**Background**
Couples in small flats need bedding storage and bedside furniture without extra cupboards. We want a flat-pack storage bed with an upholstered headboard, a lift-up slatted base and side tables, including reading lamps and a USB charging outlet. It stands in a dry bedroom and is opened about 1,000 times in ten years.

**Goals**
- Hold at least 500 litres under the mattress.
- Open at least 750 mm clear above the foot end of the bed.
- With 25 to 45 kg of mattress and bedding, open and close with no more than 160 N at the hand, and stay where it is left, open or shut.
- Carry 2,500 N spread over the sleeping surface, and a 500 N lean against the headboard.
- Leave no gap over 90 mm under the mattress.
- Put the top of a 200 mm mattress 400 to 550 mm above the floor.
- Give each sleeper a table that carries 100 N, with a drawer that opens at least 140 mm.

**Constraints**
- The mattress is 1,800 x 2,000 mm and up to 200 mm thick.
- The bed, tables included, stands against a 3.0 m wall between two side walls.
- It goes up a staircase: no rigid piece may exceed 2.3 x 1.1 m.
- Total mass without mattress is at most 170 kg.
- Two adults assemble it at home with hand tools, and can take it apart to move.
- One wall socket feeds everything electrical, and no mains voltage enters the bed.
- Volume is 1,000 a year. The factory cost aim is 650 euros.
- The maker is an upholstered-furniture shop with light steelwork. Its tooling budget covers dedicated moulds only for small pieces used by the thousand, and no press tools for sheet steel.

The designer's answer:

**What the brief fixes**

A 3.0 m wall and a surround about 1.88 m wide leave 0.56 m of aisle on each side, and the tables hang in it. The base therefore lifts at the foot. The staircase limit forces a knock-down bed. The mattress range sets the lift: the same springs must raise 45 kg and still let a hand pull 25 kg down.

**Main choices**

| Question | Chosen | Alternative, and why it loses |
|---|---|---|
| Headboard split | 1,320 mm centre panel between two 660 mm wings | One piece is 2.64 m long. Two halves are 1,320 x 1,516 mm. Both break the staircase limit. |
| Headboard core | Pine frame with a 9 mm plywood face, about 33 kg | 30 mm particleboard: 3.16 m² x 0.03 m x 650 kg/m³ = 62 kg, which takes the bed from about 153 to 182 kg |
| Lift | Two unequal links a side | A plain hinge at the head tips the mattress's top edge back 247 mm x sin 30° = 124 mm, into the wings |
| Slats | Three columns, 588 mm slats | Two columns need slats about 870 mm long, which sag over three times as much under the same load |

The well is 1,808 x 2,045 mm. The wings stand on the floor and the footboard on two feet. The centre panel starts 607 mm up.

**Lifting without hitting the headboard**

The links are 230 and 430 mm between pivots. As the foot rises to 30.2°, they carry the head end 243 mm toward the foot, about twice what the mattress tips back. They also lift the centre leg off the floor. The frame's foot edge ends 1,224 mm above the floor, 900 mm above the footboard.

Each side has a 1,200 N gas spring with a progression of 1.3, using 135 mm of its 150 mm stroke. The pair stores 2 x 1,362 N mean x 0.135 m = 368 J. Raising the 30 kg base and the mattress by about 0.5 m takes 270 J at 25 kg and 368 J at 45 kg. At 25 kg, about 100 J must be put back over roughly a metre of strap, so 100 N on average.

When shut, the spring lies almost along the frame and has little leverage, so the weight keeps the base down. When open, gas pressure holds it. To save cost, there is no latch or closing damper so far.

Links and springs stay within 45 mm of each rail, which leaves the middle free for storage. The links turn directly on steel rivets: an estimated 1.7 kN / (12.7 x 6 mm) = 22 MPa suits 1,000 openings without bushes.

**Carrying sleepers past the linkage**

Shut, the frame lies on rubber pads, so the links carry no sleeper. The pads sit on two stubs at the head, a crossbar at mid-length, the foot braces and a block on the footboard. A leg supports the middle of the head tube.

The crossbar works hardest. Each inner tube carries a third of 2,500 N, and 5/8 of that reaches the bar: 521 N x 605 mm / 3,800 mm³ = 83 MPa in S355. The bar is 30 x 40 x 3 mm tube. The other frame tubes are 30 x 30 x 1.5 mm.

The back of the rail bar, which carries the links, stands off the upholstered rail. A 40 x 30 x 15 mm steel spacer at each bolt bears on bare plywood, so no cloth lies in the clamp to settle.

**Padding that stays quilted and can be unbolted**

Thirty-five tapes, sewn into the cover's seams, pass between the foam pads and through slots in the board. They are folded over and stapled behind. A batten runs just below each row of cross slots, where the board is weakened. One centre batten taking the whole 500 N lean sees 500 x 1,258 / 4 / 15,125 mm³ = 10 MPa.

Plywood 25 mm thick replaces the foam where rails and tables bolt to the wings. The back cloths peel off to reach the panel bolts and the leads.

**Tables and low voltage**

Each table is a 305 x 240 x 132 mm box on two folded brackets that reach 170 mm under it. With 100 N on the front edge, each rear insert is pulled with 100 x 70 / 134 / 2 = 26 N. To save the cost of runners, the drawer slides on glide tape, with 2.5 mm of play across, and stops against a screw after 160 mm.

Two 3 W lamps and a 10 W outlet draw 16 W from one 5 V, 4 A plug-in supply outside the bed.

**Pieces and processes at 1,000 beds a year**

| Family | Material | Process, and what it asks |
|---|---|---|
| Headboard frames, footboard core | Pine | Frames sawn and bored in a jig from one 55 x 30 mm section; core edge-glued and routed |
| Boards, blocks, rail cores, drawer walls | Plywood | Router: stock thickness, slots as wide as the cutter |
| Table panels, drawer front and floor | MDF, painted | Router and edge boring; the floor is sawn |
| Padding | Foam | Sawn slab or profile; lamp pads die-cut |
| Covers, seam tapes, strap | Fabric, webbing | Cut and sewn; covers wrap onto hidden faces |
| Back cloths, linings, dust sheet | Nonwoven | Cut flat |
| Brackets, braces, links, end plates | S355 | Laser cut and, where needed, press-braked: no press tools |
| Tubes, bars | S355 | Sawn, drilled, MIG welded where needed, deburred, powder coated |
| Wire stops; sleeves, spacers | S235 | Bent wire; sawn tube and flat bar |
| Rivets, spring studs | C10C | Headed or turned, then upset in place |
| Slats | Beech | Veneers glued over one bowed form |
| Slat holders, feet | PP | Moulded: 52 holders a bed repay their moulds |
| Knobs | Aluminium 6061-T6 | Turned |

Gas springs, lamps, outlet, supply, cams, inserts, fasteners, pads, plugs and hook-and-loop tape are bought.

**Order of assembly**

1. The shop upholsters the panels, fits the inserts, welds and coats the steel, rivets the linkages, and sews the strap round the foot tube.
2. At home, bolt the wings to the centre panel, hook on the rails and footboard, and tighten.
3. Fit braces, crossbar, stubs, block and pads, then the linkages.
4. Bolt up the frame with its leg and mattress stops, and fix it to the linkages.
5. Raise the frame and fit the gas springs.
6. Slide in the dust sheet and press the slat rows into the tubes.
7. Build and hang the tables, fit the drawers, route the leads and close the backs.

**Check against the brief**

| Target | Verdict |
|---|---|
| 500 litres | Met: over 550 litres, counting only the space below the crossbar and between the springs |
| 750 mm opening | Met: 900 mm |
| 160 N at the hand | To be tested: estimated peaks are 134 N up at 45 kg and 142 N down at 25 kg |
| Stays open or shut | **Missed** until a prop and a catch secure it: only an estimated 33 N holds it open at 45 kg, and 32 N shut at 25 kg, both to be tested |
| 2,500 N | To be tested: crossbar at 83 MPa |
| 500 N lean | To be tested: batten at 10 MPa, wing uprights at 14 MPa |
| 90 mm gaps | Met: 83 mm between slats, 82 mm from the outer slats to the end tubes. The 13 rows sit 143 mm apart: (1,940 - 13 x 60) / 14 = 83 mm a gap. At 140 mm apart, they would leave 100 mm at the ends |
| Mattress top 400 to 550 mm | Met: about 457 mm |
| Table, 100 N | To be tested |
| Drawer, 140 mm | Met: 160 mm |
| Mattress fit | Met: 1,808 x 2,045 mm well |
| 3.0 m wall | Met: 2,656 mm over the padding |
| Staircase | Met: longest piece 2,045 mm; the centre panel is 1,320 x 917 mm |
| 170 kg | To be weighed: estimated 153 kg |
| 1,000 openings | To be tested |
| Home assembly and dismantling | To be tested; the main joints are bolted |
| One socket, no mains in the bed | Met: one 5 V supply outside |
| 650 euros | Not costed; stock sections, laser-cut sheet and runnerless drawers serve it, but the prop, damper and catch will add to it |

The trade-offs I accept, save where a change is named:
- Without a mattress the base springs up by itself, with an estimated 95 N, and takes about 260 N to pull down. The mattress must be laid and removed with the base raised or held down. A catch at the foot must hold the shut base until a hand releases it, and must also open from inside, so that no child can be locked in the storage. Its place, and a release that works from both sides, are still to be worked out.
- With no latch, prop or damper, a careless pull can bring the base down fast. It needs a prop that locks itself at full opening, and a damper. At 25 kg the hand has only 18 N to spare in mid-travel, so the damper must act only in the last third of the closing, where a 45 kg mattress brings the base down by itself; its drag must be tested at both weights. Still to be worked out are the prop's place beside the links, its release by hand, and the damper's size and place. The model below has no catch, prop or damper, and all three must be in before release.
- The 12 mm inserts in the 15 mm table bottoms and the cam pins have short threads.
- The slat holders' barbs, and the leg's single bolt through the head tube, need testing.
- The sawn ends of the frame bars and rail bars stay uncapped. They are deburred and rounded before coating, so that they can't cut a hand in the storage.

design.py (build123d, millimetres) builds the pieces and their assembly, and ends with product, the parts list, where each made piece names the folder of its shop programs. Its other words: bodies: what moves as one, the first standing still; joins: how the copies of a body hold; joints: a tree, each at 0 in the pose drawn; stops: copies that meet at the end of a range; loops: pins that close a linkage; followers: pushed along until they touch; cables: drawn only; order: each copy with the way it comes from, and how far; show: about six seconds of the product at work; carries: the load of its use; yearly: how many are made in a year; spec: the ratings, loads, sizes and flows of such a product; turn: leaves its place by turning. Part 1 of 3:

FILE: design.py
"""Lift-up storage bed with an upholstered headboard, two reading lamps and two hanging tables."""
import cmath
import math
from collections import defaultdict
from contextlib import contextmanager

from build123d import *


# Headboard: its face is y = 0. A wing's pieces are measured from its inner edge.
FIELD_W, FIELD_H, CENTRE_Z = 330, 303, 607
WING_W, CENTRE_W, CENTRE_H = 2 * FIELD_W, 4 * FIELD_W, 3 * FIELD_H
WING_X, HEAD_H = CENTRE_W / 2, CENTRE_Z + CENTRE_H
CROWN, SEAM, SEAM_W = 8, 3, 8
SEAM_TAPE_L = 220  # sewn into each seam, drawn through a slot in the board and stapled behind
SEAM_SLOT, STAPLES, STAPLE = (SEAM_TAPE_L + 10, 6), (-90, -30, 30, 90), (12.8, 8, 0.95, 0.65)  # a staple's crown, legs and wire
SEAM_Z = [CENTRE_Z + row * FIELD_H for row in range(3)]
TAPE_W, TAPE_T = 20, 2  # hook-and-loop tape
CLOTH, WRAP, FOAM, ROLL = 1, 25, 25, 6  # cover, its wrap behind, padding in front and at the edges
BOARD, BATTEN_D, BATTEN_T = 9, 55, 30  # hollow frame
HEAD_T = FOAM + BOARD + BATTEN_D + 2 * CLOTH
FRAME_Y = CLOTH + FOAM + BOARD + BATTEN_D / 2
FIELD_FOAM = (FIELD_W - 2 * ROLL, FIELD_H - 2 * ROLL)  # one pad a field
BLOCK_H = 600  # plywood stands in for the foam where rail and table bolt on
BATTEN_DROP = 20  # a batten backs the board just below each row of slots
WING_BATTENS = [CLOTH + BATTEN_T / 2, *[z - BATTEN_DROP for z in SEAM_Z], HEAD_H - ROLL - BATTEN_T / 2]
CENTRE_BATTENS = [CENTRE_Z + WING_BATTENS[0], *WING_BATTENS[2:]]
WING_BATTEN_L, CENTRE_BATTEN_L = WING_W - ROLL - CLOTH - 2 * BATTEN_T, CENTRE_W - 2 * CLOTH - 2 * BATTEN_T
WING_MIDDLE = CLOTH + BATTEN_T + WING_BATTEN_L / 2
JOINT_Z = [CENTRE_Z + (row + 0.5) * FIELD_H for row in range(3)]  # bolts between centre and wing
LAMP, LAMP_PLATE, LAMP_BODY, LAMP_PIVOT = (493, 1372), (104, 216), (186, 66), 48
LAMP_FOAM_T, LAMP_WINDOW = 12, (LAMP_BODY[0] + 4, LAMP_BODY[1] + 4)  # the lamp's pad is die-cut in two layers
LAMP_IN_FIELD = (LAMP[0] - WING_W + FIELD_W / 2, LAMP[1] - HEAD_H + FIELD_H / 2)
LAMP_SCREWS = [(LAMP[0], LAMP[1] + z) for z in (-60, 60)]
CORD_D, LEAD = 20, 3.5  # a USB-A plug passes these holes
LEAD_HOLE = LAMP[0] - WING_MIDDLE  # in the battens, plumb under the lamp
CLIP_X, CLIP_Z, CLIP_T, CLIP_ARM = WING_W - ROLL - BATTEN_T, (720, 380), 1.5, 10  # grips of the lamp's and the outlet's lead
CORD_OUT = [(CLIP_X - 30, z - 50) for z in CLIP_Z]
SUPPLY, SUPPLY_AT, PORTS = (80, 66, 30), (-1080, 150), (-20, 0, 20)  # lies behind the left wing
USB_A, USB_GRIP = (12, 4.5, 12), (16, 8, 28)  # a USB-A plug's shell and moulding: wide, high, long

# Surround
RAIL_X, RAIL_L, RAIL_Z, RAIL_H = 904, 2045, 40, 280
RAIL_CORE, RAIL_FOAM, END_CORE, END_FOAM = 25, 10, 40, 20
CORE_TOP = RAIL_Z + RAIL_H - CLOTH - RAIL_FOAM
LINING_Z, LINING_END = (RAIL_Z + 15, RAIL_Z + RAIL_H - 60), 60  # the covers wrap this far onto the inner faces
SHEET_RIM, SHEET_NOTCH = TAPE_W + 4, (70, 50)
RAIL_T, END_T = RAIL_CORE + RAIL_FOAM + 2 * CLOTH, END_CORE + END_FOAM + 2 * CLOTH
END_W, END_CROWN = 2 * (RAIL_X + RAIL_T), 4
FOOT_X, FOOT_D, FOOT_WALL = 920, 34, 4
LINING_X = FOOT_X - LINING_END
SHEET_X, SHEET_Y = RAIL_X - SHEET_RIM, SHEET_RIM - RAIL_L
PLATE, THIN = 3, 2  # steel sheet
GUSSET_ROOT = 2 * PLATE + 2
HOOK_Z, HOOK_H, HOOK_W, HOOK_LEG, HOOK_X, HOOK_SEATS = 148, 107, 32, 44, 18, (20, 77)
HOOK_SCREWS = [(20, 14), (34, 40), (20, 67), (34, 93)]
BRACE, BRACE_FLANGE, BRACE_UP, BRACE_SLOT = (135, 160, 210, 235), 60, 35, 12  # a flange's start, two bolts and end, from the corner
HEAD_BRACE_Z, PAD_H, PAD_ALONG = 60, 3, 155
STUB_Y, STUB_L = -90, 45  # the shut base's head corners lie on these, which takes a sitter's weight off the links
REST_L, REST_W, REST_BOLTS, REST_PADS = 130, 60, (-40, 40), (-42, 42)
BUFFER_H = 10  # the rest block's pads leave room for the strap between them
CROSS_Y, CROSS_H, CROSS_PLATE, CROSS_BOLTS = -975, 40, (40, 110), (-40, 40)
CROSS_WALL, CROSS_R = 3, 4.5

# Lifting frame, measured from the middle of its head end, underside; the foot lies toward -y
TUBE, WALL, TUBE_R = 30, 1.5, 2
BASE_W = 1780
BASE_L = 2000
SHUT_Y, SHUT_Z = -12, 210
REST_Y, REST_Z = SHUT_Y - BASE_L + 5, SHUT_Z - PAD_H  # the pads lie under the foot tube's outer wall
SIDE_X, INNER_X = (BASE_W - TUBE) / 2, 296
SPIGOT, SPIGOT_L, CORNER_BOLT = 26.2, 45, 22  # channel inside the side tube
SPIGOT_BOLT = SPIGOT_L / 2 - CORNER_BOLT
INNER_PLATE, INNER_BOLTS = 96, (-33, 33)
SLAT_W, SLAT_T, SLAT_R, SLAT_PLAY, SLAT_PITCH = 60, 10, 2, 1, 143
SLAT_BOW = 5
SLAT_Y = [-BASE_L / 2 - SLAT_PITCH * row for row in range(-6, 7)]
HOLDER_WALL, POCKET, DRAFT = 2, (SLAT_W + 1, SLAT_T + 1), 0.6
SLAT_L = 2 * (INNER_X - SLAT_PLAY) - HOLDER_WALL
PEGS, PEG_HOLE = (-16, 16), 10
STOP_X, SADDLE_W, SADDLE_L = 510, TUBE + 1 + 2 * THIN, 32
WIRE, LOOP_R, LOOP_FOOT, LOOP_BEND, LOOP_LEAN, LOOP_RISE = 6, 13, 26, 9, 80, 13
STRAP_W, STRAP_T, STRAP_DROOP = 38, 1.5, 25
STRAP_BOW = 180
CAP = 2

# Linkage: pivots on the frame are measured from its head end
TILT = 16
SHORT, LONG, LINK_W, LINK_T = 230, 430, 30, 6  # links that keep the leg off the floor
SHORT_PIVOT, LONG_PIVOT, GAS_PIVOT, PIVOT_DROP, PIVOT_Z = 190, 470, 915, 24, 65
GAS_ARM, GAS_LUG = 114, 25  # the lower eye stands on a lug, which evens out the spring's leverage
GAS_X, GAS_EYE = 870, 8
GAS_FORCE, GAS_LENGTH, GAS_STROKE = 1200, 482, 150  # at most 145 N at the strap, up or down, with a mattress of 25 to 45 kg
BAR_T, BAR_H, BAR_ENDS, BAR_BOLTS = 4, 40, (170, 931), (230, 790)
SPACER, PIVOT_HOLE, TAIL_HOLE, SET_HEAD = 2, 13, 10, (15, 3)
PIVOT_X = BASE_W / 2 - BAR_T  # the inner face of both bars; the links swing inboard of it, under the side tube
LINK_X, BAR_D = PIVOT_X - SPACER - LINK_T / 2, RAIL_X - PIVOT_X
BAR_SPACER = (40, 30, BAR_D - BAR_T + CLOTH)  # fills the rail bar at each bolt, and seats on the insert and the bare plywood

# Tables, measured from the middle of the back edge, underside
TABLE_X, TABLE_Z, TABLE_W, TABLE_D, TABLE_H, PANEL = 1152.5, 366, 305, 240, 132, 15
ROOM_W, ROOM_H = TABLE_W - 2 * PANEL, TABLE_H - 2 * PANEL
SIDE_PINS, BACK_PINS, CAM_DROP, CAM_D = (-50, 50), (-65, 65), 24, 15
CASE_JOINTS = [(s * (TABLE_W - PANEL) / 2, y - TABLE_D / 2) for s in (-1, 1) for y in SIDE_PINS] + [(x, -PANEL / 2) for x in BACK_PINS]
BRACKET_ARM, BRACKET_LEG, BRACKET_FLANGE, BRACKET_UP, BRACKET_X = (14, 36, 154, 170), (14, 36, 72, 88), 30, 19, (-50, 50)
USB, USB_D = (98, -48), 30
USB_THREAD, USB_L, USB_CORD_Z = 28, 24, 99
GLIDE_L, GLIDE_T, BOX_TRAVEL = 220, 0.5, 160
BOX_PLAY, BOX_HEADROOM = 2.5, 1  # the drawer's play between the painted sides, and under the top
BOX_W, BOX_L, BOX_T, BOX_SIDE_H, BOX_END_H = ROOM_W - BOX_PLAY, TABLE_D - 2 * PANEL, 12, ROOM_H - GLIDE_T - BOX_HEADROOM, 75
BOX_FLOOR, GROOVE_Z, GROOVE_W, GROOVE_D, BOX_SCREWS = 3, 11, 3.6, 4, (26, 58)
BOX_STOP = (0, -PANEL - BOX_T - BOX_TRAVEL - 3.9 / 2)  # a screw from below, which the drawer's back meets
KNOB_Z = ROOM_H / 2 - GLIDE_T
KNOB_D, KNOB_L, KNOB_STEM, KNOB_HEAD, KNOB_EDGE = 22, 22, 10, 9, 3

# Fasteners, by thread: clearance hole; insert's pilot; washer's bore, outside and thickness
CLEAR = {4: 4.5, 5: 5.5, 6: 6.6, 8: 9}
PILOT = {6: 8, 8: 10.5}
INSERTS = {"Insert M8": (8, 13, 25), "Insert M6": (6, 10, 20), "Short insert M6": (6, 10, 12)}  # thread, outside, length
WASHER = {5: (5.3, 10, 1), 6: (6.4, 12, 1.6), 8: (8.4, 16, 1.6), 12: (13, 20, SPACER)}
RIVET_NUT = (11, 16)
SLEEVE_D, SLEEVE_HOLE = 12, 12.5  # keeps a bolt from crushing the tube
STUD_THREAD, KNOB_THREAD = (5, 0.8, 11, 14), (4, 0.7, 10, 13)  # diameter, pitch, tapped and drilled depth

# The four-bar linkage in side view, as complex numbers y + iz
PIVOT_RISE = SHUT_Z - PIVOT_DROP - PIVOT_Z
SHORT_FOOT = complex(SHUT_Y - SHORT_PIVOT - math.sqrt(SHORT**2 - PIVOT_RISE**2), PIVOT_Z)
LONG_FOOT = complex(SHUT_Y - LONG_PIVOT - math.sqrt(LONG**2 - PIVOT_RISE**2), PIVOT_Z)
BAR_Y, BAR_SPAN = (SHORT_FOOT + LONG_FOOT).real / 2, abs(SHORT_FOOT - LONG_FOOT)
BAR_SEATS = [-BAR_SPAN / 2 - 60, -90, 90, BAR_SPAN / 2 + 60]


def linkage(tilt):
    """The frame's origin, the upper pivots of the short and the long link, and the gas spring's two eyes."""
    turn = cmath.rect(1, -math.radians(tilt))
    reach = SHORT_FOOT + (SHORT_PIVOT - LONG_PIVOT) * turn - LONG_FOOT
    way = cmath.rect(1, cmath.phase(reach) + math.acos((LONG**2 + abs(reach) ** 2 - SHORT**2) / (2 * LONG * abs(reach))))
    top = LONG_FOOT + LONG * way
    return (top + complex(LONG_PIVOT, PIVOT_DROP) * turn, top + (LONG_PIVOT - SHORT_PIVOT) * turn, top,
            top + (LONG_PIVOT - GAS_PIVOT) * turn, top - complex(GAS_ARM, GAS_LUG) * way)


def link_angle(tilt):
    return math.degrees(cmath.phase(linkage(tilt)[1] - SHORT_FOOT))


def gas_length(tilt):
    return abs(linkage(tilt)[3] - linkage(tilt)[4])


BASE_AT, SHORT_TOP, LONG_TOP, GAS_TOP, GAS_FOOT = linkage(TILT)
OPEN = max(k / 1000 for k in range(30000, 32000) if gas_length(k / 1000) <= GAS_LENGTH)  # the springs' end stop

# Where bolts enter the woodwork: (along, height)
HOOK_BOLTS = [(RAIL_X - HOOK_X, HOOK_Z + z) for z in HOOK_SEATS]
WING_HOOK = [(x - WING_X, z) for x, z in HOOK_BOLTS]
WING_BRACE = [(RAIL_X - WING_X - x, HEAD_BRACE_Z + BRACE_UP) for x in BRACE[1:3]]
WING_TABLE = [(TABLE_X - WING_X + x, TABLE_Z - z) for x in BRACKET_X for z in BRACKET_LEG[1:3]]
WING_USB = (TABLE_X - WING_X - USB[0], TABLE_Z + USB_CORD_Z)
RAIL_HEAD_BRACE = [(-y, HEAD_BRACE_Z + BRACE_UP) for y in BRACE[1:3]]
RAIL_FOOT_BRACE = [(y - RAIL_L, REST_Z - BRACE_UP) for y in BRACE[1:3]]
RAIL_CROSS = [(CROSS_Y, REST_Z - CROSS_H / 2 + z) for z in CROSS_BOLTS]
RAIL_STUB = [(STUB_Y, REST_Z - TUBE / 2 + z) for z in CROSS_BOLTS]
RAIL_BAR = [(BAR_Y + y, PIVOT_Z) for y in BAR_SEATS]
RAIL_BOLTS = RAIL_HEAD_BRACE + RAIL_FOOT_BRACE + RAIL_CROSS + RAIL_STUB + RAIL_BAR
RAIL_SCREWS = [(end, HOOK_Z + z) for y, z in HOOK_SCREWS for end in (-y, y - RAIL_L)]
END_HOOK = [(s * x, z) for s in (-1, 1) for x, z in HOOK_BOLTS]
END_BRACE = [(s * (RAIL_X - x), REST_Z - BRACE_UP) for s in (-1, 1) for x in BRACE[1:3]]
END_REST = [(x, SHUT_Z - BUFFER_H - TUBE / 2) for x in REST_BOLTS]
BRACKET_SEATS = [(x, -y) for x in BRACKET_X for y in BRACKET_ARM[1:3]]

LOW, ON_FLOOR = Align.MIN, (Align.CENTER, Align.CENTER, Align.MIN)
LEFT, RIGHT, FRONT, BACK, UP, DOWN = (-1, 0, 0), (1, 0, 0), (0, -1, 0), (0, 1, 0), (0, 0, 1), (0, 0, -1)


def facing(way, *points):
    """Places whose z axis points that way."""
    return [Location(Plane(point, z_dir=way)) for point in points]


# ---------------------------------------------------------------- shapes that several pieces share
def slab(x0, x1, y0, y1, thickness, *holes):
    """A board or sheet about its middle plane. holes: (diameter, spots), right through."""
    with BuildPart() as part:
        with BuildSketch(), Locations((x0, y0)):
            Rectangle(x1 - x0, y1 - y0, align=LOW)
        extrude(amount=thickness / 2, both=True)
        for diameter, spots in holes:
            with Locations(*spots):
                Hole(diameter / 2)
    return part.part


def strip(length, width, thickness):
    return slab(-length / 2, length / 2, -width / 2, width / 2, thickness)


def revolved(*outline):
    with BuildPart() as part:
        with BuildSketch(Plane.XZ):
            Polygon(*outline, align=None)
        revolve(axis=Axis.Z)
    return part.part


def bush(bore, outside, z0, z1):
    return revolved((bore / 2, z0), (outside / 2, z0), (outside / 2, z1), (bore / 2, z1))


def tapped(d, pitch, threaded, drilled):
    """A blind thread in the piece that is being built."""
    Hole(d / 2, threaded)
    Hole((d - pitch) / 2, drilled)


def square_tube(length, *holes, width=TUBE, height=TUBE, wall=WALL, radius=TUBE_R):
    """Frame tube along y, about its middle. holes: (diameter, depth, places)."""
    with BuildPart() as part:
        with BuildSketch(Plane.XZ):
            RectangleRounded(width, height, radius)
            offset(amount=-wall, mode=Mode.SUBTRACT)
        extrude(amount=length / 2, both=True)
        for diameter, depth, places in holes:
            with Locations(*places):
                Hole(diameter / 2, depth)
    return part.part


def sleeved(way, *points, width=TUBE):
    """Holes for bolts through a tube, at these points of its axis; their sleeves go in through the wall on that side."""
    return (CLEAR[8], width, facing(way, *points)), (SLEEVE_HOLE, 2 * WALL, facing(way, *[Vector(point) + Vector(way) * width / 2 for point in points]))


def bent_angle(a, b, t):
    """Section of a strip with one bend: legs along x and y, inner radius t."""
    with BuildSketch() as section:
        Polygon((0, 0), (a, 0), (a, t), (t, t), (t, b), (0, b), align=None)
        fillet(section.vertices().sort_by_distance((t, t))[0], t)
        fillet(section.vertices().sort_by_distance((0, 0))[0], 2 * t)
    return section.sketch


def channel(width, height, length, hole, places):
    """A bent U along y, its back on z = 0."""
    with BuildPart() as part:
        with BuildSketch(Plane.XZ):
            add(bent_angle(width / 2, height, THIN).moved(Pos(-width / 2, 0)))
            mirror(about=Plane.YZ)
        extrude(amount=length / 2, both=True)
        with Locations(*places):
            Hole(hole / 2)
    return part.part


def crowned(height, depth, crown, inset):
    """Section of a padded panel: x through its depth, y up to the crowned edge."""
    with BuildSketch() as section:
        with BuildLine():
            Polyline((0, height), (0, 0), (depth, 0), (depth, height))
            SagittaArc((0, height), (depth, height), crown) if crown else Line((0, height), (depth, height))
        make_face()
        if inset:
            offset(amount=-inset)
    return section.sketch


def edge_roll(length, depth=HEAD_T, crown=CROWN, mitred=False):
    """Foam profile under a crowned edge, along x from 0"""
    with BuildPart() as part:
        with BuildSketch(Plane.YZ):
            add(crowned(2 * ROLL, depth, crown, CLOTH).moved(Pos(-depth / 2, -ROLL)))
            split(bisect_by=Plane.ZX)
        extrude(amount=length + mitred * 2 * ROLL + mitred * crown)
        if mitred:
            split(bisect_by=Plane((length, 0, 0), z_dir=(-1, 0, 1)))
    return part.part


# ---------------------------------------------------------------- covers: the pad's skin, less its openings
def openings(window, *holes):
    """What is cut out of a cover. window: (corner, size), where it is stapled; holes: (diameter, places)."""
    with BuildPart() as part:
        with Locations(window[0]):
            Box(*window[1], align=LOW)
        for diameter, places in holes:
            with Locations(*places):
                Cylinder(diameter / 2, 10)
    return part.part


def cover(pad, cut_outs):  # held by spray adhesive; the rows of staples behind are left out
    with BuildPart() as part:
        add(pad(0))
        add(pad(CLOTH), mode=Mode.SUBTRACT)
        add(cut_outs, mode=Mode.SUBTRACT)
    return part.part


def seam(section, plane, sink):
    """What a seam on that plane pulls in: a shallow vee, deepest where the section has moved by sink."""
    with BuildPart() as part:
        extrude(plane * section, SEAM_W / 2, both=True)
        for s in -1, 1:
            slope = plane.z_dir * s * SEAM_W / 2 - Vector(sink)
            extrude((plane * section).translate(sink), slope.length, slope.normalized(), mode=Mode.SUBTRACT)
    return part.part


def quilted_pad(width, height, inset, wing):
    """A headboard panel, its seams drawn in across the face and over the crowned edges."""
    end, plan = crowned(height, HEAD_T, CROWN, inset), crowned(width, HEAD_T, CROWN * wing, inset)
    floor = Plane((0, 0, 0), x_dir=BACK, z_dir=DOWN)
    with BuildPart() as part:
        extrude(Plane.YZ * end, width + 2 * CROWN, RIGHT)
        extrude(floor * plan, height + 2 * CROWN, UP, mode=Mode.INTERSECT)
        for x in range(FIELD_W, width, FIELD_W):
            add(seam(end, Plane.YZ.offset(x), (0, SEAM, -SEAM)), mode=Mode.SUBTRACT)
        for row in range(1, 4 if wing else 3):
            add(seam(plan, floor.offset(row * FIELD_H - height), (-SEAM * wing, SEAM, 0)), mode=Mode.SUBTRACT)
    return part.part


def back_window(width, height):
    return (WRAP, HEAD_T - 5, WRAP), (width - 2 * WRAP, 15, height - 2 * WRAP)


def wing_pad(inset):
    return quilted_pad(WING_W, HEAD_H, inset, True)


def wing_openings(usb):
    def front(*spots):
        return facing(FRONT, *[(x, 0, z) for x, z in spots])
    with BuildPart() as part:
        add(openings(back_window(WING_W, HEAD_H), (PILOT[8], front(*WING_HOOK) + facing(LEFT, *[(0, FRAME_Y, z) for z in JOINT_Z])),
                     (PILOT[6], front(*WING_BRACE, *WING_TABLE)), *[(CORD_D, front(WING_USB))] * usb))
        with BuildSketch(Plane.XZ), Locations(LAMP):
            SlotOverall(LAMP_BODY[0] + 2, LAMP_BODY[1] + 2, rotation=90)
        extrude(amount=5, both=True)
    return part.part


def centre_pad(inset):
    return quilted_pad(CENTRE_W, CENTRE_H, inset, False)


def centre_openings():
    return openings(back_window(CENTRE_W, CENTRE_H), (PILOT[8], facing(LEFT, *[(x, FRAME_Y, z - CENTRE_Z) for x in (0, CENTRE_W) for z in JOINT_Z])))


def rail_pad(inset):
    with BuildPart() as part, Locations((inset, inset - RAIL_L, RAIL_Z + inset)):
        Box(RAIL_T - 2 * inset, RAIL_L - 2 * inset, RAIL_H - 2 * inset, align=LOW)
    return part.part


def spacer_notches():
    """A rail's cover and lining are cut back round the bar's spacers"""
    return [Pos(y, z) * strip(BAR_SPACER[0] + 2, BAR_SPACER[1] + 2, 10) for y, z in RAIL_BAR]


def rail_openings():
    window = (-10, LINING_END - RAIL_L, LINING_Z[0]), (15, RAIL_L - 2 * LINING_END, LINING_Z[1] - LINING_Z[0])
    notches = [Plane.YZ * notch for notch in spacer_notches()]
    return Compound([*openings(window, (PILOT[6], facing(LEFT, *[(0, y, z) for y, z in RAIL_SCREWS]))).solids(), *notches])


def footboard_pad(inset):
    with BuildPart() as part:
        with BuildSketch(Plane.YZ), Locations((-END_T, RAIL_Z)):
            add(crowned(RAIL_H, END_T, END_CROWN, inset))
        extrude(amount=END_W / 2 - inset, both=True)
    return part.part

def footboard_openings():
    window = (-LINING_X, -5, LINING_Z[0]), (2 * LINING_X, 15, LINING_Z[1] - LINING_Z[0])
    feet = facing(DOWN, *[(x, -CLOTH - END_CORE / 2, RAIL_Z) for x in (-FOOT_X, FOOT_X)])
    return openings(window, (PILOT[6], feet), (PILOT[8], facing(BACK, *[(x, 0, z) for x, z in END_HOOK])))


def make_right_wing_cover():
    return cover(wing_pad, wing_openings(usb=False))


def make_left_wing_cover():
    return cover(wing_pad, wing_openings(usb=True)).mirror(Plane.YZ)


def make_centre_cover():
    return cover(centre_pad, centre_openings())


def make_right_rail_cover():
    return cover(rail_pad, rail_openings())


def make_left_rail_cover():
    return make_right_rail_cover().mirror(Plane.YZ)


def make_footboard_cover():
    return cover(footboard_pad, footboard_openings())

# ---------------------------------------------------------------- inside the upholstery
def stile(battens, bolt_hole):
    """Upright of a frame; screws enter its -x face."""
    with BuildPart() as part:
        with BuildSketch(Plane.XY.offset(battens[0] - BATTEN_T / 2)):
            Rectangle(BATTEN_T, BATTEN_D)
        extrude(amount=battens[-1] - battens[0] + BATTEN_T)
        with Locations(*facing(LEFT, *[(-BATTEN_T / 2, 0, z) for z in battens])):
            CounterSinkHole(CLEAR[5] / 2, 5, counter_sink_angle=90)
        with Locations(*facing(LEFT, *[(0, 0, z) for z in JOINT_Z])):
            Hole(bolt_hole / 2)
    return part.part


def batten(length):
    with BuildPart() as part:
        Box(length, BATTEN_D, BATTEN_T)
        with Locations(*facing(LEFT, (-length / 2, 0, 0), (length / 2, 0, 0))):
            Hole(3.5 / 2, 42)
    return part.part


def make_wing_stile():
    with BuildPart() as part:
        add(stile(WING_BATTENS, PILOT[8]))
        with Locations(*facing(RIGHT, *[(BATTEN_T / 2, 0, z) for z in CLIP_Z])):
            Hole(2.8 / 2, 24)
    return part.part


def make_centre_stile():
    return stile(CENTRE_BATTENS, CLEAR[8])


def make_wing_batten():
    with BuildPart() as part:
        add(batten(WING_BATTEN_L))
        with Locations((LEAD_HOLE, 0), (-LEAD_HOLE, 0)):  # for the lamp's lead, in a left or a right wing
            Hole(CORD_D / 2)
    return part.part


def make_centre_batten():
    return batten(CENTRE_BATTEN_L)


def seams(columns, rows):
    """Middle and angle of each seam tape: along the seams at these heights, and upright between the columns."""
    return [((k + 0.5) * FIELD_W, z, 0) for k in range(columns) for z in rows] + [(k * FIELD_W, z, 90) for k in range(1, columns) for z in JOINT_Z]


WING_SEAMS, CENTRE_SEAMS = seams(2, SEAM_Z), [(x, z - CENTRE_Z, angle) for x, z, angle in seams(4, SEAM_Z[1:])]


def slotted(board, tapes):
    with BuildPart() as part:
        add(board)
        with BuildSketch(), Locations(*[Pos(x, z) * Rot(Z=angle) for x, z, angle in tapes]):
            SlotOverall(*SEAM_SLOT)
        extrude(amount=BOARD / 2, both=True, mode=Mode.SUBTRACT)
    return part.part


def make_wing_board():
    return slotted(slab(CLOTH, WING_W - ROLL, CLOTH, HEAD_H - ROLL, BOARD, (CLEAR[4], LAMP_SCREWS), (CORD_D, [LAMP, WING_USB])), WING_SEAMS)


def make_rail_block():
    return slab(CLOTH, FIELD_W - SEAM_W / 2, CLOTH, BLOCK_H, FOAM, (PILOT[8], WING_HOOK), (PILOT[6], WING_BRACE))


def make_table_block():
    return slab(FIELD_W + SEAM_W / 2, WING_W - ROLL, CLOTH, BLOCK_H, FOAM, (PILOT[6], WING_TABLE), (CORD_D, [WING_USB]))


def make_field_foam():
    return strip(*FIELD_FOAM, FOAM)


def make_lamp_foam():
    with BuildPart() as part:
        with BuildSketch():
            Rectangle(*FIELD_FOAM)
            with Locations(LAMP_IN_FIELD):
                SlotOverall(*LAMP_WINDOW, rotation=90, mode=Mode.SUBTRACT)
        extrude(amount=LAMP_FOAM_T)
    return part.part


def make_seam_tape():
    """Along x; its tail is folded over behind the board."""
    with BuildPart() as part:
        with BuildSketch(Plane.YZ), Locations((-CLOTH / 2, 0)):
            add(bent_angle(SEAM_SLOT[1] / 2 + WRAP, CLOTH + BOARD + FOAM - SEAM + 0.3, CLOTH))
        extrude(amount=SEAM_TAPE_L / 2, both=True)
    return part.part


def make_centre_board():
    return slotted(slab(CLOTH, CENTRE_W - CLOTH, CLOTH, CENTRE_H - ROLL, BOARD), CENTRE_SEAMS)


def make_wing_top_roll():
    return edge_roll(WING_W - ROLL - CLOTH, mitred=True)


def make_wing_side_roll():
    return edge_roll(HEAD_H - ROLL - CLOTH, mitred=True)


def make_centre_roll():
    return edge_roll(CENTRE_W - 2 * CLOTH)


def make_wing_back_cloth():
    return slab(ROLL, WING_W - ROLL, ROLL, HEAD_H - ROLL, CLOTH, (CORD_D, CORD_OUT))


def make_centre_back_cloth():
    return slab(ROLL, CENTRE_W - ROLL, ROLL, CENTRE_H - ROLL, CLOTH)


def make_rail_core():
    return slab(CLOTH - RAIL_L, -CLOTH, RAIL_Z + CLOTH, CORE_TOP, RAIL_CORE, (PILOT[6], RAIL_BOLTS), (2.8, RAIL_SCREWS))


def make_rail_foam():
    return slab(CLOTH - RAIL_L, -CLOTH, RAIL_Z + CLOTH, CORE_TOP, RAIL_FOAM)


def make_rail_roll():
    return slab(CLOTH - RAIL_L, -CLOTH, CORE_TOP, CORE_TOP + RAIL_FOAM, RAIL_CORE + RAIL_FOAM)


def make_rail_lining():
    with BuildPart() as part:
        add(slab(LINING_END - RAIL_L, -LINING_END, *LINING_Z, CLOTH, (PILOT[6], RAIL_BOLTS)))
        add(spacer_notches(), mode=Mode.SUBTRACT)
    return part.part


def make_footboard_lining():
    return slab(-LINING_X, LINING_X, *LINING_Z, CLOTH, (PILOT[8], END_BRACE + END_REST))


def make_footboard_core():
    """Edge-glued pine; its inner face looks to -z."""
    with BuildPart() as part:
        add(slab(CLOTH - END_W / 2, END_W / 2 - CLOTH, RAIL_Z + CLOTH, RAIL_Z + RAIL_H - ROLL, END_CORE))
        for thread, spots in (8, END_HOOK + END_REST), (6, END_BRACE):
            with Locations(*[(x, y, -END_CORE / 2) for x, y in spots]):
                Hole(PILOT[thread] / 2, 28)
        with Locations(*facing(FRONT, *[(x, RAIL_Z + CLOTH, 0) for x in (-FOOT_X, FOOT_X)])):
            Hole(3.5 / 2, 46)
    return part.part


def make_footboard_foam():
    return slab(CLOTH - END_W / 2, END_W / 2 - CLOTH, RAIL_Z + CLOTH, RAIL_Z + RAIL_H - ROLL, END_FOAM)


def make_footboard_roll():
    return edge_roll(END_W - 2 * CLOTH, END_T, END_CROWN)


def make_bottom_sheet():
    """Dust sheet: it lies on the floor, which carries what is stored, and three flaps rise to the tapes"""
    rise = RAIL_Z - TAPE_T
    with BuildSketch() as flap:
        add(bent_angle(SHEET_RIM, rise / 2, CLOTH).mirror(Plane.YZ).moved(Pos(SHEET_RIM, 0)))
        add(flap.sketch.rotate(Axis((SHEET_RIM - CLOTH / 2, rise / 2, 0), UP), 180))
    with BuildPart() as part:
        extrude(Plane((SHEET_X, 0, 0), RIGHT, FRONT) * flap.sketch, -SHEET_Y, FRONT)
        mirror(about=Plane.YZ)
        extrude(Plane((SHEET_X, SHEET_Y, 0), FRONT, LEFT) * flap.sketch, 2 * SHEET_X, LEFT)
        with BuildSketch():
            with Locations((-SHEET_X, SHEET_Y)):
                Rectangle(2 * SHEET_X, -SHEET_Y, align=LOW)
            SlotOverall(2 * SHEET_NOTCH[0], SHEET_NOTCH[1], rotation=90, mode=Mode.SUBTRACT)  # for the leg
        extrude(amount=CLOTH)
    return part.part


# ---------------------------------------------------------------- fittings of the surround
def make_foot():
    with BuildPart() as part:  # hollow, on a screw from below
        with BuildSketch():
            Circle(FOOT_D / 2)
        extrude(amount=RAIL_Z, taper=1)
        with BuildSketch():
            Circle(FOOT_D / 2 - FOOT_WALL)
        extrude(amount=RAIL_Z - FOOT_WALL, taper=1, mode=Mode.SUBTRACT)
        fillet(part.edges().group_by(Axis.Z)[-2], 1)
        fillet(part.edges().group_by(Axis.Z)[-1], FOOT_WALL)
        with Locations(*facing(DOWN, (0, 0, RAIL_Z - FOOT_WALL))):
            CounterSinkHole(CLEAR[5] / 2, 5, counter_sink_angle=90)
    return part.part


def make_hook_bracket():
    """Stands in a corner: the hooks lie along x, the leg on the rail along y."""
    with BuildPart() as part:
        with BuildSketch():
            add(bent_angle(HOOK_W, HOOK_LEG, PLATE))
        extrude(amount=HOOK_H)
        with BuildSketch(Plane.XZ):
            inner, outer = HOOK_X - CLEAR[8] / 2, HOOK_X + CLEAR[8] / 2
            for z in HOOK_SEATS:
                with Locations((HOOK_X, z)):
                    Circle(CLEAR[8] / 2)
                Polygon((inner, z), (inner, z - 22), (HOOK_W, z - 40), (HOOK_W, z - 13), (outer, z - 13), (outer, z), align=None)
            Polygon((HOOK_W, HOOK_H), (HOOK_W - 5, HOOK_H), (HOOK_W, HOOK_H - 5), align=None)
        extrude(amount=-PLATE, mode=Mode.SUBTRACT)
        with Locations(*facing(RIGHT, *[(PLATE, y, z) for y, z in HOOK_SCREWS])):
            CounterSinkHole(CLEAR[4] / 2, 4, counter_sink_angle=90)
    return part.part


def make_mirrored_hook_bracket():
    return make_hook_bracket().mirror(Plane.YZ)


def gusset_flange(start, first, second, end, height, up, slot):
    with BuildPart() as part:
        with BuildSketch(Plane.YZ.offset(start)):
            add(bent_angle(GUSSET_ROOT, height, PLATE))
        extrude(amount=end - start)
        fillet(part.edges().filter_by(Axis.Y).group_by(Axis.Z)[-1], 4)
        with BuildSketch(Plane.XZ), Locations((first, up), (second, up)):
            SlotOverall(slot, 7) if slot else Circle(7 / 2)
        extrude(amount=-PLATE, mode=Mode.SUBTRACT)
    return part.part


def gusset(along_x, along_y, height, up, slot=0):
    """A plate across a corner, with a flange folded up along x and along y: each is (start, bolt, bolt, end)."""
    with BuildPart() as part:
        with BuildSketch():
            Polygon((along_x[0], GUSSET_ROOT), (along_x[-1], GUSSET_ROOT), (GUSSET_ROOT, along_y[-1]), (GUSSET_ROOT, along_y[0]), align=None)
        extrude(amount=PLATE)
        add(gusset_flange(*along_x, height, up, slot))
        add(gusset_flange(*along_y, height, up, slot).mirror(Plane((0, 0, 0), z_dir=(1, -1, 0))))
    return part.part


def make_corner_brace():
    return gusset(BRACE, BRACE, BRACE_FLANGE, BRACE_UP, BRACE_SLOT)


def make_table_bracket():
    return gusset(BRACKET_ARM, BRACKET_LEG, BRACKET_FLANGE, BRACKET_UP)


def bolt_plate(length, width, hole, spots):
    with BuildPart() as part:
        with BuildSketch():
            RectangleRounded(length, width, TUBE_R)
            with Locations(*[(x, 0) for x in spots]):
                Circle(hole / 2, mode=Mode.SUBTRACT)
        extrude(amount=PLATE)
    return part.part


def make_crossbar():
    return square_tube(2 * (RAIL_X - PLATE), height=CROSS_H, wall=CROSS_WALL, radius=CROSS_R)


def make_crossbar_plate():
    return bolt_plate(CROSS_PLATE[1], CROSS_PLATE[0], CLEAR[6], CROSS_BOLTS)


def make_rest_stub():
    return square_tube(STUB_L)


def make_rest_block():
    return square_tube(REST_L, *sleeved(RIGHT, *[(0, y, 0) for y in REST_BOLTS], width=REST_W), width=REST_W)


# ---------------------------------------------------------------- lifting frame
def peg_holes():
    return PEG_HOLE, 2 * WALL, [(0, BASE_L / 2 + row + peg, TUBE / 2) for row in SLAT_Y for peg in PEGS]


def make_side_tube():
    corners = facing(RIGHT, *[(0, s * (BASE_L / 2 - TUBE - CORNER_BOLT), 0) for s in (-1, 1)])
    return square_tube(BASE_L - 2 * TUBE, peg_holes(), (CLEAR[8], TUBE, corners), *sleeved(UP, *[(0, BASE_L / 2 - y, 0) for y in BAR_BOLTS]))


def make_inner_tube():
    return square_tube(BASE_L - 2 * TUBE - 2 * PLATE, peg_holes())


def make_inner_plate():
    return bolt_plate(INNER_PLATE, TUBE, CLEAR[8], INNER_BOLTS)


def rivet_nut_holes():
    return RIVET_NUT[0], 2 * WALL, facing(RIGHT, *[(TUBE / 2, s * INNER_X + y, 0) for s in (-1, 1) for y in INNER_BOLTS])


def make_foot_tube():
    return square_tube(BASE_W, rivet_nut_holes())


def make_head_tube():
    return square_tube(BASE_W, rivet_nut_holes(), *sleeved(RIGHT, (0, -STOP_X, 0), (0, STOP_X, 0)), *sleeved(UP, (0, 0, 0)))


def sleeve(length):
    return bush(SLEEVE_D - 2 * WALL, SLEEVE_D, -length, 0)


def make_tube_sleeve():
    return sleeve(TUBE - WALL)


def make_block_sleeve():
    return sleeve(REST_W - WALL)


def make_spigot_sleeve():
    return sleeve(SPIGOT - 2 * THIN - 0.4)


def make_spigot():
    return channel(SPIGOT, SPIGOT - 3, SPIGOT_L, CLEAR[8], facing(RIGHT, (0, SPIGOT_BOLT, SPIGOT / 2)))


def make_leg():  # stands on the floor when the bed is shut
    return square_tube(SHUT_Z - THIN - CAP)


def make_leg_fork():
    return channel(SADDLE_W, 20, TUBE + 8, RIVET_NUT[0], facing(UP, (0, 0, 0)))


def make_stop_saddle():
    return channel(SADDLE_W, TUBE, SADDLE_L, CLEAR[8], facing(RIGHT, (0, 0, THIN + TUBE / 2)))


def make_stop_loop():
    """Two feet along y, which rise to a half round."""
    with BuildLine() as path:
        foot = Line((LOOP_R, 0, 0), (LOOP_R, LOOP_FOOT, 0))
        lean = Vector(BACK).rotate(Axis.X, LOOP_LEAN)
        knee = TangentArc(foot @ 1, foot @ 1 + Vector(UP) * LOOP_BEND - Vector(UP).rotate(Axis.X, LOOP_LEAN) * LOOP_BEND, tangent=BACK)
        rise = Line(knee @ 1, knee @ 1 + lean * LOOP_RISE)
        mirror(about=Plane.YZ)
        TangentArc(rise @ 1, rise @ 1 - Vector(2 * LOOP_R, 0, 0), tangent=lean)
    with BuildPart() as part:
        with BuildSketch(Plane(foot @ 0, z_dir=BACK)):
            Circle(WIRE / 2)
        sweep(path=path.wire())
    return part.part


def strap_run():
    """The webbing's middle line as (straight, turn, radius): round the tube, out along the hand loop and back to the seam."""
    ring, neck, tip, bow, layer = 22, 6, 3, STRAP_BOW, STRAP_T + 0.2
    flare, out, back = math.degrees(math.acos((neck + layer / 2) / (ring + neck))), 55, 29
    cos_out, cos_back = math.cos(math.radians(out)), math.cos(math.radians(back))
    chord = (bow * (1 - cos_out) + tip * (cos_out + cos_back) - neck * (1 - cos_back) - 2 * layer) / math.sin(math.radians(back))
    start = Vector(math.sqrt((ring + neck) ** 2 - (neck + layer / 2) ** 2) + 18, -layer / 2)
    return start, [(18, flare, neck), (0, -180 - 2 * flare, ring), (0, flare, neck), (20, -out, bow), (2, out - back - 180, tip), (chord + 3.4, back, neck), (10, 0, 0)]


def make_strap():
    """The tube's middle is the origin; the hand loop lies toward +x. The weave is left smooth"""
    (spot, run), way = strap_run(), Vector(LEFT)
    with BuildPart() as part:
        with BuildLine() as path:
            for straight, turn, radius in run:
                if straight:
                    spot = Line(spot, spot + way * straight) @ 1
                if turn:
                    arc = JernArc(spot, way, radius, turn)
                    spot, way = arc @ 1, arc % 1
        with BuildSketch(Plane(strap_run()[0], x_dir=UP, z_dir=LEFT)):
            Rectangle(STRAP_W, STRAP_T)
        sweep(path=path.wire())
    return part.part


def slat_bow():
    return Edge.make_three_point_arc((-SLAT_L / 2, 0, 0), (0, 0, SLAT_BOW), (SLAT_L / 2, 0, 0))


def make_slat():
    """Beech veneers, all lengthwise, glued and pressed to a bow."""
    bow = slat_bow()
    with BuildPart() as part:
        with BuildSketch(Plane(bow @ 0, x_dir=BACK, z_dir=bow % 0)):
            RectangleRounded(SLAT_W, SLAT_T, SLAT_R)
        sweep(path=bow)
    return part.part


def pocket(floor, mouth):
    """The room for a slat's end, between two places along x."""
    with BuildPart() as part:
        with BuildSketch(Plane.YZ.offset(floor)), Locations((0, HOLDER_WALL + POCKET[1] / 2)):
            RectangleRounded(*POCKET, 1)
        extrude(amount=mouth - floor, taper=-DRAFT)
        fillet(part.faces().sort_by_distance((floor, 0, HOLDER_WALL + POCKET[1] / 2))[0].edges(), 0.5)
    return part.part


def holder(length, pockets):
    """Sits on a tube at z = 0; the mould parts at x = 0."""
    width, height = POCKET[0] + 2 * HOLDER_WALL, POCKET[1] + 2 * HOLDER_WALL
    with BuildPart() as part:
        with BuildSketch(Plane.YZ) as section:
            add(crowned(height, width, 1.2, 0).moved(Pos(-width / 2, 0)))
            fillet(section.vertices(), HOLDER_WALL + 0.5)
        extrude(amount=length / 2, both=True, taper=DRAFT)
        add(pockets, mode=Mode.SUBTRACT)
        add([peg().moved(Pos(0, y, 0)) for y in PEGS])
    return part.part


def peg():
    """A stub that fills the hole, and an anchor whose two arms spring out under the tube's wall; their 45 degree backs let go to a firm pull"""
    barb, catch, ramp, stem, arm, length = PEG_HOLE / 2 + 0.4, -WALL - 0.3, 0.6, 1.2, 1.6, 14
    with BuildPart() as part:
        with BuildSketch(Plane.YZ):
            Polygon((0, 0), (0, -length), (2.6, -length), (barb, catch - ramp), (barb - ramp, catch), (barb - arm, catch),
                    (stem + 0.6, 3.5 - length), (stem, 3.5 - length), (stem, 0), align=None)
            mirror(about=Plane.YZ)
        extrude(amount=1.8, both=True, taper=DRAFT)
        Cylinder(PEG_HOLE / 2 - 0.25, 2)
    return part.part


def single_pocket():
    return pocket(2 * INNER_X + SLAT_L / 2 + SLAT_PLAY - SIDE_X, -TUBE / 2)


def make_single_holder():
    return holder(TUBE, [single_pocket()])


def make_double_holder():
    floor, half = HOLDER_WALL / 2, TUBE / 2 + 2
    return holder(2 * half, [pocket(floor, half), pocket(-floor, -half)])


# ---------------------------------------------------------------- linkage
def stock_bar(y0, y1, section, *holes):
    """A rolled section along y. holes: (diameter, places)."""
    with BuildPart() as part:
        with BuildSketch(Plane.XZ.offset(-y0)):
            Polygon(*section, align=None)
        extrude(amount=y1 - y0, dir=BACK)
        for diameter, places in holes:
            with Locations(*places):
                Hole(diameter / 2)
    return part.part

def make_rail_bar():
    """A channel whose back stands off the rail, in line with the frame bar; its flanges point to +x."""
    half, outer, inner = BAR_SEATS[-1] + 20, BAR_H / 2, BAR_H / 2 - BAR_T
    section = (0, -outer), (BAR_D, -outer), (BAR_D, -inner), (BAR_T, -inner), (BAR_T, inner), (BAR_D, inner), (BAR_D, outer), (0, outer)
    return stock_bar(-half, half, section, (TAIL_HOLE, facing(LEFT, *[(0, s * BAR_SPAN / 2, 0) for s in (-1, 1)])),
                     (CLEAR[6], facing(LEFT, *[(0, y, 0) for y in BAR_SEATS])))


def make_bar_spacer():
    length, height, thickness = BAR_SPACER
    return slab(-length / 2, length / 2, -height / 2, height / 2, thickness, (CLEAR[6], [(0, 0)]))

def make_right_frame_bar():
    """An angle under the side tube, its corner on the axis."""
    section = (0, 0), (-TUBE, 0), (-TUBE, -BAR_T), (-BAR_T, -BAR_T), (-BAR_T, -BAR_H), (0, -BAR_H)
    return stock_bar(-BAR_ENDS[1], -BAR_ENDS[0], section, (TAIL_HOLE, facing(RIGHT, *[(0, -y, -PIVOT_DROP) for y in (SHORT_PIVOT, LONG_PIVOT, GAS_PIVOT)])),
                     (CLEAR[8], facing(UP, *[(-TUBE / 2, -y, 0) for y in BAR_BOLTS])))


def make_left_frame_bar():
    return make_right_frame_bar().mirror(Plane.YZ)


def link(length):
    with BuildPart() as part:
        with BuildSketch():
            with Locations((length / 2, 0)):
                SlotCenterToCenter(length, LINK_W)
            with Locations((0, 0), (length, 0)):
                Circle(PIVOT_HOLE / 2, mode=Mode.SUBTRACT)
        extrude(amount=LINK_T / 2, both=True)
    return part.part


def make_short_link():
    return link(SHORT)


def make_long_link():
    eye = Vector(LONG - GAS_ARM, -GAS_LUG)
    with BuildPart() as part:
        add(link(LONG))
        with BuildSketch(), Locations((eye.X, eye.Y / 2)):
            SlotCenterToCenter(GAS_LUG, LINK_W, rotation=90)
        extrude(amount=LINK_T / 2, both=True)
        fillet(part.edges().filter_by(Axis.Z).sort_by_distance((eye.X, -LINK_W / 2, 0))[:2], 8)
        with Locations(eye):
            Hole(TAIL_HOLE / 2)
    return part.part


def riveted(outline, grip, blank):
    """A round piece on z = 0 whose tail is upset to a head behind the plate; blank."""
    r, head, high = TAIL_HOLE / 2 - 0.1, SET_HEAD[0] / 2, SET_HEAD[1]
    end = -grip - high * (head / r) ** 2
    tail = [(0, end), (r, end)] if blank else [(0, -grip - high), (head, -grip - high), (head, -grip), (r, -grip)]
    return revolved(*tail, (r, 0), *outline)


def make_pivot_rivet(blank=False):
    r, shoulder = PIVOT_HOLE / 2 - 0.15, SPACER + LINK_T + 0.5
    return riveted([(r, 0), (r, shoulder), (9, shoulder), (9, shoulder + 2), (8, shoulder + 3), (0, shoulder + 3)], BAR_T, blank)


def spring_stud(face, grip, blank):
    """Carries a gas spring's eye; face: the x of the plate that it stands on."""
    r, collar = GAS_EYE / 2 - 0.075, face - GAS_X - GAS_EYE / 2
    end = collar + GAS_EYE + 0.3
    with BuildPart() as part:
        add(riveted([(9, 0), (9, collar), (r, collar), (r, end), (0, end)], grip, blank))
        with Locations((0, 0, end)):
            tapped(*STUD_THREAD)
    return part.part


def make_bar_stud(blank=False):
    return spring_stud(PIVOT_X, BAR_T, blank)


def make_link_stud(blank=False):
    return spring_stud(LINK_X - LINK_T / 2, LINK_T, blank)


def table_top(usb):
    with BuildPart() as part:
        add(slab(-TABLE_W / 2, TABLE_W / 2, -TABLE_D, 0, PANEL, *[(USB_D, [USB])] * usb))
        with Locations(*[(x, y, -PANEL / 2) for x, y in CASE_JOINTS]):
            Hole(4.5 / 2, 11)
    return part.part


def make_outlet_top():
    return table_top(True)


def make_plain_top():
    return table_top(False)


def make_table_bottom():
    with BuildPart() as part:  # holes from below
        add(slab(-TABLE_W / 2, TABLE_W / 2, -TABLE_D, 0, PANEL, (2.8, [BOX_STOP])))
        with Locations(*facing(DOWN, *[(x, y, -PANEL / 2) for x, y in CASE_JOINTS])):
            CounterSinkHole(CLEAR[4] / 2, 4, counter_sink_angle=90)
        with Locations(*[(x, y, -PANEL / 2) for x, y in BRACKET_SEATS]):
            Hole(PILOT[6] / 2, 12.5)
    return part.part


def case_wall(length, pins, *holes):
    """Side or back; its inner face looks to +z. Bores for cams, pins and screws"""
    with BuildPart() as part:
        add(slab(-length / 2, length / 2, 0, ROOM_H, PANEL, *holes))
        with Locations(*[(x, ROOM_H - CAM_DROP, PANEL / 2) for x in pins]):
            Hole(CAM_D / 2, 12.5)
        for y, diameter, depth in (ROOM_H, 8, CAM_DROP), (0, 2.8, 22):
            with Locations(*facing(BACK, *[(x, y, 0) for x in pins])):
                Hole(diameter / 2, depth)
    return part.part


def make_table_side():
    return case_wall(TABLE_D, SIDE_PINS)


def make_outlet_back():
    return case_wall(ROOM_W, BACK_PINS, (CORD_D, [(USB[0], USB_CORD_Z - PANEL)]))


def make_plain_back():
    return case_wall(ROOM_W, BACK_PINS)


def drawer_wall(length, height, *holes):
    """Grooved for the floor on its +z face"""
    with BuildPart() as part:
        add(slab(-length / 2, length / 2, 0, height, BOX_T, *holes))
        with Locations((0, GROOVE_Z, BOX_T / 2)):
            Box(length, GROOVE_W, 2 * GROOVE_D, mode=Mode.SUBTRACT)
    return part.part


def make_drawer_side():
    with BuildPart() as part:
        add(drawer_wall(BOX_L, BOX_SIDE_H))
        with Locations(*facing(DOWN, *[(s * (BOX_L - BOX_T) / 2, y, -BOX_T / 2) for s in (-1, 1) for y in BOX_SCREWS])):
            CounterSinkHole(3.5 / 2, 3, counter_sink_angle=90)
    return part.part


def make_drawer_end():
    with BuildPart() as part:
        add(drawer_wall(BOX_W - 2 * BOX_T, BOX_END_H, (CLEAR[4], [(0, KNOB_Z)])))
        with Locations(*facing(LEFT, *[(s * (BOX_W / 2 - BOX_T), y, 0) for s in (-1, 1) for y in BOX_SCREWS])):
            Hole(2 / 2, 20)
    return part.part


def make_drawer_floor():
    x, y = (size / 2 - BOX_T + GROOVE_D - 0.5 for size in (BOX_W, BOX_L))
    return slab(-x, x, -y, y, BOX_FLOOR)


def make_drawer_front():
    x, y = ROOM_W / 2 - 2, ROOM_H / 2 - 2
    return slab(-x, x, -y, y, PANEL, (CLEAR[4], [(0, 0)]))


def make_knob():
    with BuildPart() as part:
        with BuildSketch(Plane.XZ) as outline:
            neck = KNOB_L - KNOB_HEAD
            Polygon((0, 0), (KNOB_STEM / 2, 0), (KNOB_STEM / 2, neck), (KNOB_D / 2, neck), (KNOB_D / 2, KNOB_L), (0, KNOB_L), align=None)
            fillet(outline.vertices().group_by(Axis.X)[-1], KNOB_EDGE)
            fillet(outline.vertices().sort_by_distance((KNOB_STEM / 2, neck))[0], 2)
        revolve(axis=Axis.Z)
        tapped(*KNOB_THREAD)
    return part.part


# ---------------------------------------------------------------- bought parts
def make_bolt(d, length):
    r, k = 0.875 * d, 0.55 * d
    with BuildPart() as part:
        with BuildSketch(Plane.XZ):
            with BuildLine():
                Polyline((0.36 * d, k), (0, k), (0, -length), (d / 2, -length), (d / 2, 0), (r, 0), (r, 0.15 * k))
                RadiusArc((r, 0.15 * k), (0.36 * d, k), -d)
            make_face()
        revolve(axis=Axis.Z)
        with BuildSketch(Plane.XY.offset(k)):
            RegularPolygon({6: 4, 8: 5}[d] / 2, 6, major_radius=False)
        extrude(amount=-0.6 * k, mode=Mode.SUBTRACT)
    return part.part


def with_cross(screw, d, z):
    with BuildPart() as part:
        add(screw)
        with Locations(Pos(0, 0, z), Pos(0, 0, z) * Rot(Z=90)):
            Box(d, 0.2 * d, 0.7 * d, mode=Mode.SUBTRACT)
    return part.part


def make_wood_screw(d, length):
    return with_cross(revolved((0, -length), (d / 2, 1.2 * d - length), (d / 2, -d / 2), (d, 0), (0, 0)), d, 0)


def make_pan_screw(d, length):
    r, k = {3.9: (3.7, 3.2), 4: (4, 3.1), 5: (4.75, 3.7)}[d]
    return with_cross(revolved((0, -length), (d / 2, -length), (d / 2, 0), (r, 0), (r, 0.45 * k), (0.6 * r, k), (0, k)), d, k)


def make_staple():
    crown, leg, wide, thick = STAPLE
    with BuildPart() as part:
        with BuildSketch(Plane.XZ), Locations((0, (thick - leg) / 2)):
            Rectangle(crown, leg + thick)
            with Locations((0, -thick / 2)):
                Rectangle(crown - 2 * thick, leg, mode=Mode.SUBTRACT)
        extrude(amount=wide / 2, both=True)
    return part.part


def make_washer(d):
    return bush(*WASHER[d][:2], 0, WASHER[d][2])


def make_insert(d, outside, length):
    return bush(d, outside, -length, 0)


def make_lock_nut():
    with BuildPart() as part:
        with BuildSketch():
            RegularPolygon(13 / 2, 6, major_radius=False)
            Circle(4, mode=Mode.SUBTRACT)
        extrude(amount=6.8)
        add(revolved((4, 6.8), (6.1, 6.8), (5.2, 9.2), (4, 9.2)))
    return part.part


def make_pad(height):
    return revolved((0, -height), (8.4, -height), (10, 0), (0, 0))


def make_cap(width):  # its ribs, 0.6 over the bore, are drawn as squeezed
    with BuildPart() as part:
        with BuildSketch():
            RectangleRounded(width, TUBE, TUBE_R)
        extrude(amount=CAP)
        with BuildSketch():
            RectangleRounded(width - 2 * WALL, TUBE - 2 * WALL, TUBE_R - WALL)
            Rectangle(width - 8, TUBE - 8, mode=Mode.SUBTRACT)
        extrude(amount=-12)
    return part.part


def make_cam_pin():
    with BuildPart() as part:
        add(revolved((0, -10), (3, -10), (3, 0), (3.9, 0), (3.9, 15), (1.75, 15), (1.75, CAM_DROP), (0, CAM_DROP)))
        with Locations((0, 0, CAM_DROP)):
            Sphere(3.25)
    return part.part


def make_cam():
    """Locked: the pin comes from +y. Half a turn brings the slot that lets it go."""
    with BuildPart() as part:
        add(with_cross(revolved((0, 0), (0, -4), (3.3, -4), (3.3, -12), (CAM_D / 2 - 0.1, -12), (CAM_D / 2 - 0.1, 0)), 6, 0))
        with Locations((-1.9, 0, -PANEL / 2)):
            Box(CAM_D, 2 * CAM_D, 3.8, align=(LOW, Align.CENTER, Align.CENTER), mode=Mode.SUBTRACT)
        with Locations((0, -CAM_D / 2, -PANEL)):
            Box(3.8, CAM_D, PANEL, mode=Mode.SUBTRACT)
    return part.part


def gas_end(length, diameter, start):
    """An eye about x, and a round body along z."""
    with BuildPart() as part:
        Cylinder(9, GAS_EYE, rotation=(0, 90, 0))
        Box(GAS_EYE, 10, start, align=ON_FLOOR)
        Cylinder(8.1 / 2, GAS_EYE, rotation=(0, 90, 0), mode=Mode.SUBTRACT)
        with Locations((0, 0, start)):
            Cylinder(diameter / 2, length - start, align=ON_FLOOR)
    return part.part


GAS_GUIDE = GAS_STROKE + 30  # from the cylinder's eye to the rod guide


def make_gas_cylinder():
    return gas_end(GAS_GUIDE + 14, 22, 16) - revolved((0, 20), (9.5, 20), (9.5, GAS_GUIDE), (5.05, GAS_GUIDE), (5.05, GAS_GUIDE + 14), (0, GAS_GUIDE + 14))


def make_gas_rod():
    piston = GAS_LENGTH - GAS_GUIDE
    return gas_end(piston, 10, 12) + revolved((0, piston), (9.45, piston), (9.45, piston + 10), (0, piston + 10))
